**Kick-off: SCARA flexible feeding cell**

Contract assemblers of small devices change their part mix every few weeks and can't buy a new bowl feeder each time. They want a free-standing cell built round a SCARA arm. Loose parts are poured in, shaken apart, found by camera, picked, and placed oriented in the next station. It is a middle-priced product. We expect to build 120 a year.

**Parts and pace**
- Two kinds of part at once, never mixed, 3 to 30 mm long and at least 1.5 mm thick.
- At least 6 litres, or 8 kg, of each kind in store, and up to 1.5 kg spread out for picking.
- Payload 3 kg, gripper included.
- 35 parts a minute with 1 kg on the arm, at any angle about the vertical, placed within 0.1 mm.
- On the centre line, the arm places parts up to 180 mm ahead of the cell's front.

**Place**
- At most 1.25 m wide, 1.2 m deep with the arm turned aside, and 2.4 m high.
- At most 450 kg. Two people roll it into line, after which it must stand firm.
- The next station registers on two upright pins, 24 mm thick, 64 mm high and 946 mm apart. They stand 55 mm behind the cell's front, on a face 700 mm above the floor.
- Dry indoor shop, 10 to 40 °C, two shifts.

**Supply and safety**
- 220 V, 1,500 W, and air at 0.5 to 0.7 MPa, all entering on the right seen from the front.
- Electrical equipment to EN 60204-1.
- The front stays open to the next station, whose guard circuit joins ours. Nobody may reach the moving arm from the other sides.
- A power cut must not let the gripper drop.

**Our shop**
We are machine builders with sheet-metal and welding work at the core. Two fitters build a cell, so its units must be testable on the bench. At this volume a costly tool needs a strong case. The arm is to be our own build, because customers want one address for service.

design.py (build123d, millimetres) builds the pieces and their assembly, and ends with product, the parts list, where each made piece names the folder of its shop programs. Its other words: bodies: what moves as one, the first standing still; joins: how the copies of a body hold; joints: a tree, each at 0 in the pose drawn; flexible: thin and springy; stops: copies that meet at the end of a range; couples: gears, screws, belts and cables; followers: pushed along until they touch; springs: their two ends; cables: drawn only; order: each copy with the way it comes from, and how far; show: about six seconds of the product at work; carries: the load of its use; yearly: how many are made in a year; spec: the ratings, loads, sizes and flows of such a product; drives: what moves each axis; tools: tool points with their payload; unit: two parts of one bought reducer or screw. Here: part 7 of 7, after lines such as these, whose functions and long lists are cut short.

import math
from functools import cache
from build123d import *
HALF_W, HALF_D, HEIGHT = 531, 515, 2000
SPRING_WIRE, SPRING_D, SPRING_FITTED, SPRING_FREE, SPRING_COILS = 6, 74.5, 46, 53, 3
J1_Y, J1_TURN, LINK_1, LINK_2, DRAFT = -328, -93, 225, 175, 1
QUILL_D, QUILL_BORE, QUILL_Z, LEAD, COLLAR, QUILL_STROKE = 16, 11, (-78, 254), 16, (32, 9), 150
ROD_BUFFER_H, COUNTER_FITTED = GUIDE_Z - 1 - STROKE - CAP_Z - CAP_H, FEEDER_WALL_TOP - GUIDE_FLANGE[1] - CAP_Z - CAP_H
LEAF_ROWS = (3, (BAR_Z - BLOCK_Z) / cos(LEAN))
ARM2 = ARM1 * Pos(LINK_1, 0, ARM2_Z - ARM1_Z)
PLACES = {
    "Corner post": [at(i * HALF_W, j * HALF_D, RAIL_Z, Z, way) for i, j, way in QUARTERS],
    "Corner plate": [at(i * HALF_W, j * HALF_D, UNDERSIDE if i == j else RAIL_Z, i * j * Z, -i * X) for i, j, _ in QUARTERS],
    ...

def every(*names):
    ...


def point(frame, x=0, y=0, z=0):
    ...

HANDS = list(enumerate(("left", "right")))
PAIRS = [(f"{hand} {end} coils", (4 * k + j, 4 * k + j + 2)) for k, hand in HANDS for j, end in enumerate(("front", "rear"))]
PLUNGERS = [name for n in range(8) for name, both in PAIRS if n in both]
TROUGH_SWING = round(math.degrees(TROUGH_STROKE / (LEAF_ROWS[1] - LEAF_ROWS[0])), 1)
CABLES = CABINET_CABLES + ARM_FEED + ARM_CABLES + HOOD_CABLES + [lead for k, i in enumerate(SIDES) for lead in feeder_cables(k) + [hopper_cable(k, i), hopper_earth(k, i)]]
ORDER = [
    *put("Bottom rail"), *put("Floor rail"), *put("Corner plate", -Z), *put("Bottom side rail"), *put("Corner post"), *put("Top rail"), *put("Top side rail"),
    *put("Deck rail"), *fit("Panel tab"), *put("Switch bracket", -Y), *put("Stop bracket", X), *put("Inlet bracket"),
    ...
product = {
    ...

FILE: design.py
    "springs": [{"copy": copy, "from": ["frame", point(place)], "to": [PLUNGERS[k], point(place, z=SPRING_FITTED)]}
                for k, (copy, place) in enumerate(zip(every("Tray spring"), PLACES["Tray spring"]))]
    + [{"copy": copy, "from": [PLUNGERS[k], point(place)], "to": ["frame", point(place, z=COUNTER_FITTED)]}
       for k, (copy, place) in enumerate(zip(every("Counter spring"), PLACES["Counter spring"]))]
    + [{"copy": copy, "from": ["frame", point(place, y=LEAF_ROWS[0])], "to": [f"{HANDS[k // 2][1]} trough", point(place, y=LEAF_ROWS[1])]}
       for k, (copy, place) in enumerate(zip(every("Leaf spring"), PLACES["Leaf spring"]))],
    "drives": [
        {"joint": "J1", "by": ["J1 motor case-1", "J1 motor rotor-1"], "rated": 24, "peak": 56, "speed": 600},
        {"joint": "J2", "by": ["Motor case-1", "Motor rotor-1"], "rated": 12, "peak": 34, "speed": 720},
        {"joint": "J3", "by": ["Motor case-2", "Motor rotor-2"], "rated": 150, "peak": 450, "speed": 1060, "brake": True, "with": "J4"},
        {"joint": "J4", "by": ["Motor case-3", "Motor rotor-3"], "rated": 2.8, "peak": 4.5, "speed": 2600},  # the peak is what the spline belt bears
        # Near the springs' resonance four swing a loaded tray by 4.5 mm at 6 g, which throws the parts 13 mm.
        *[{"joint": name, "by": [f"Coil magnet-{n + 1}", f"Voice coil-{n + 1}"], "rated": 40, "peak": 60, "speed": 600} for name, (n, _) in PAIRS],
        *[{"joint": f"{hand} trough", "by": [f"Hopper magnet-{k + 1}", f"Armature-{k + 1}"], "rated": 8, "peak": 16, "speed": 200} for k, hand in HANDS],
    ],
    "tools": [{"on": "Quill-1", "at": point(ARM2, LINK_2, 0, QUILL_Z[0]), "payload_kg": 3}],
    "cables": CABLES,
    "order": ORDER,
    "show": [
        *[{"move": {f"{hand} front coils": front, f"{hand} rear coils": rear, f"{hand} trough": sway * TROUGH_SWING}, "seconds": 0.15}
          for _, hand in HANDS for front, rear, sway in ((1, 5, 1), (-1, -5, -1), (5, 5, 1), (-5, -5, -1), (0, 0, 0))],
        {"move": {"J1": 68, "J2": 95, "conduit elbow": -95, "J4": 120}, "seconds": 0.9},
        {"move": {"J3": -135}, "seconds": 0.35},
        {"move": {"J3": 0}, "seconds": 0.35},
        {"move": {"J1": -12, "J2": 35, "conduit elbow": -35, "J4": -60}, "seconds": 0.7},
        {"move": {"J3": -135}, "seconds": 0.35},
        {"move": {"J3": 0}, "seconds": 0.35},
        {"move": {"J1": -62, "J2": -95, "conduit elbow": 95, "J4": -200}, "seconds": 0.9},
        {"move": {"J3": -135}, "seconds": 0.35},
        {"move": {"J3": 0}, "seconds": 0.35},
        {"move": {"J1": 0, "J2": 0, "conduit elbow": 0, "J4": 0}, "seconds": 0.8},
    ],
    "carries": [{"on": [f"Pick plate-{k + 1}"], "newtons": 15} for k, _ in HANDS] + [{"on": [f"Trough-{k + 1}"], "newtons": 80} for k, _ in HANDS],
    "spec": {"grams": 350000, "size": [2 * HALF_W, None, None], "volts": 220, "watts": 1500},
}
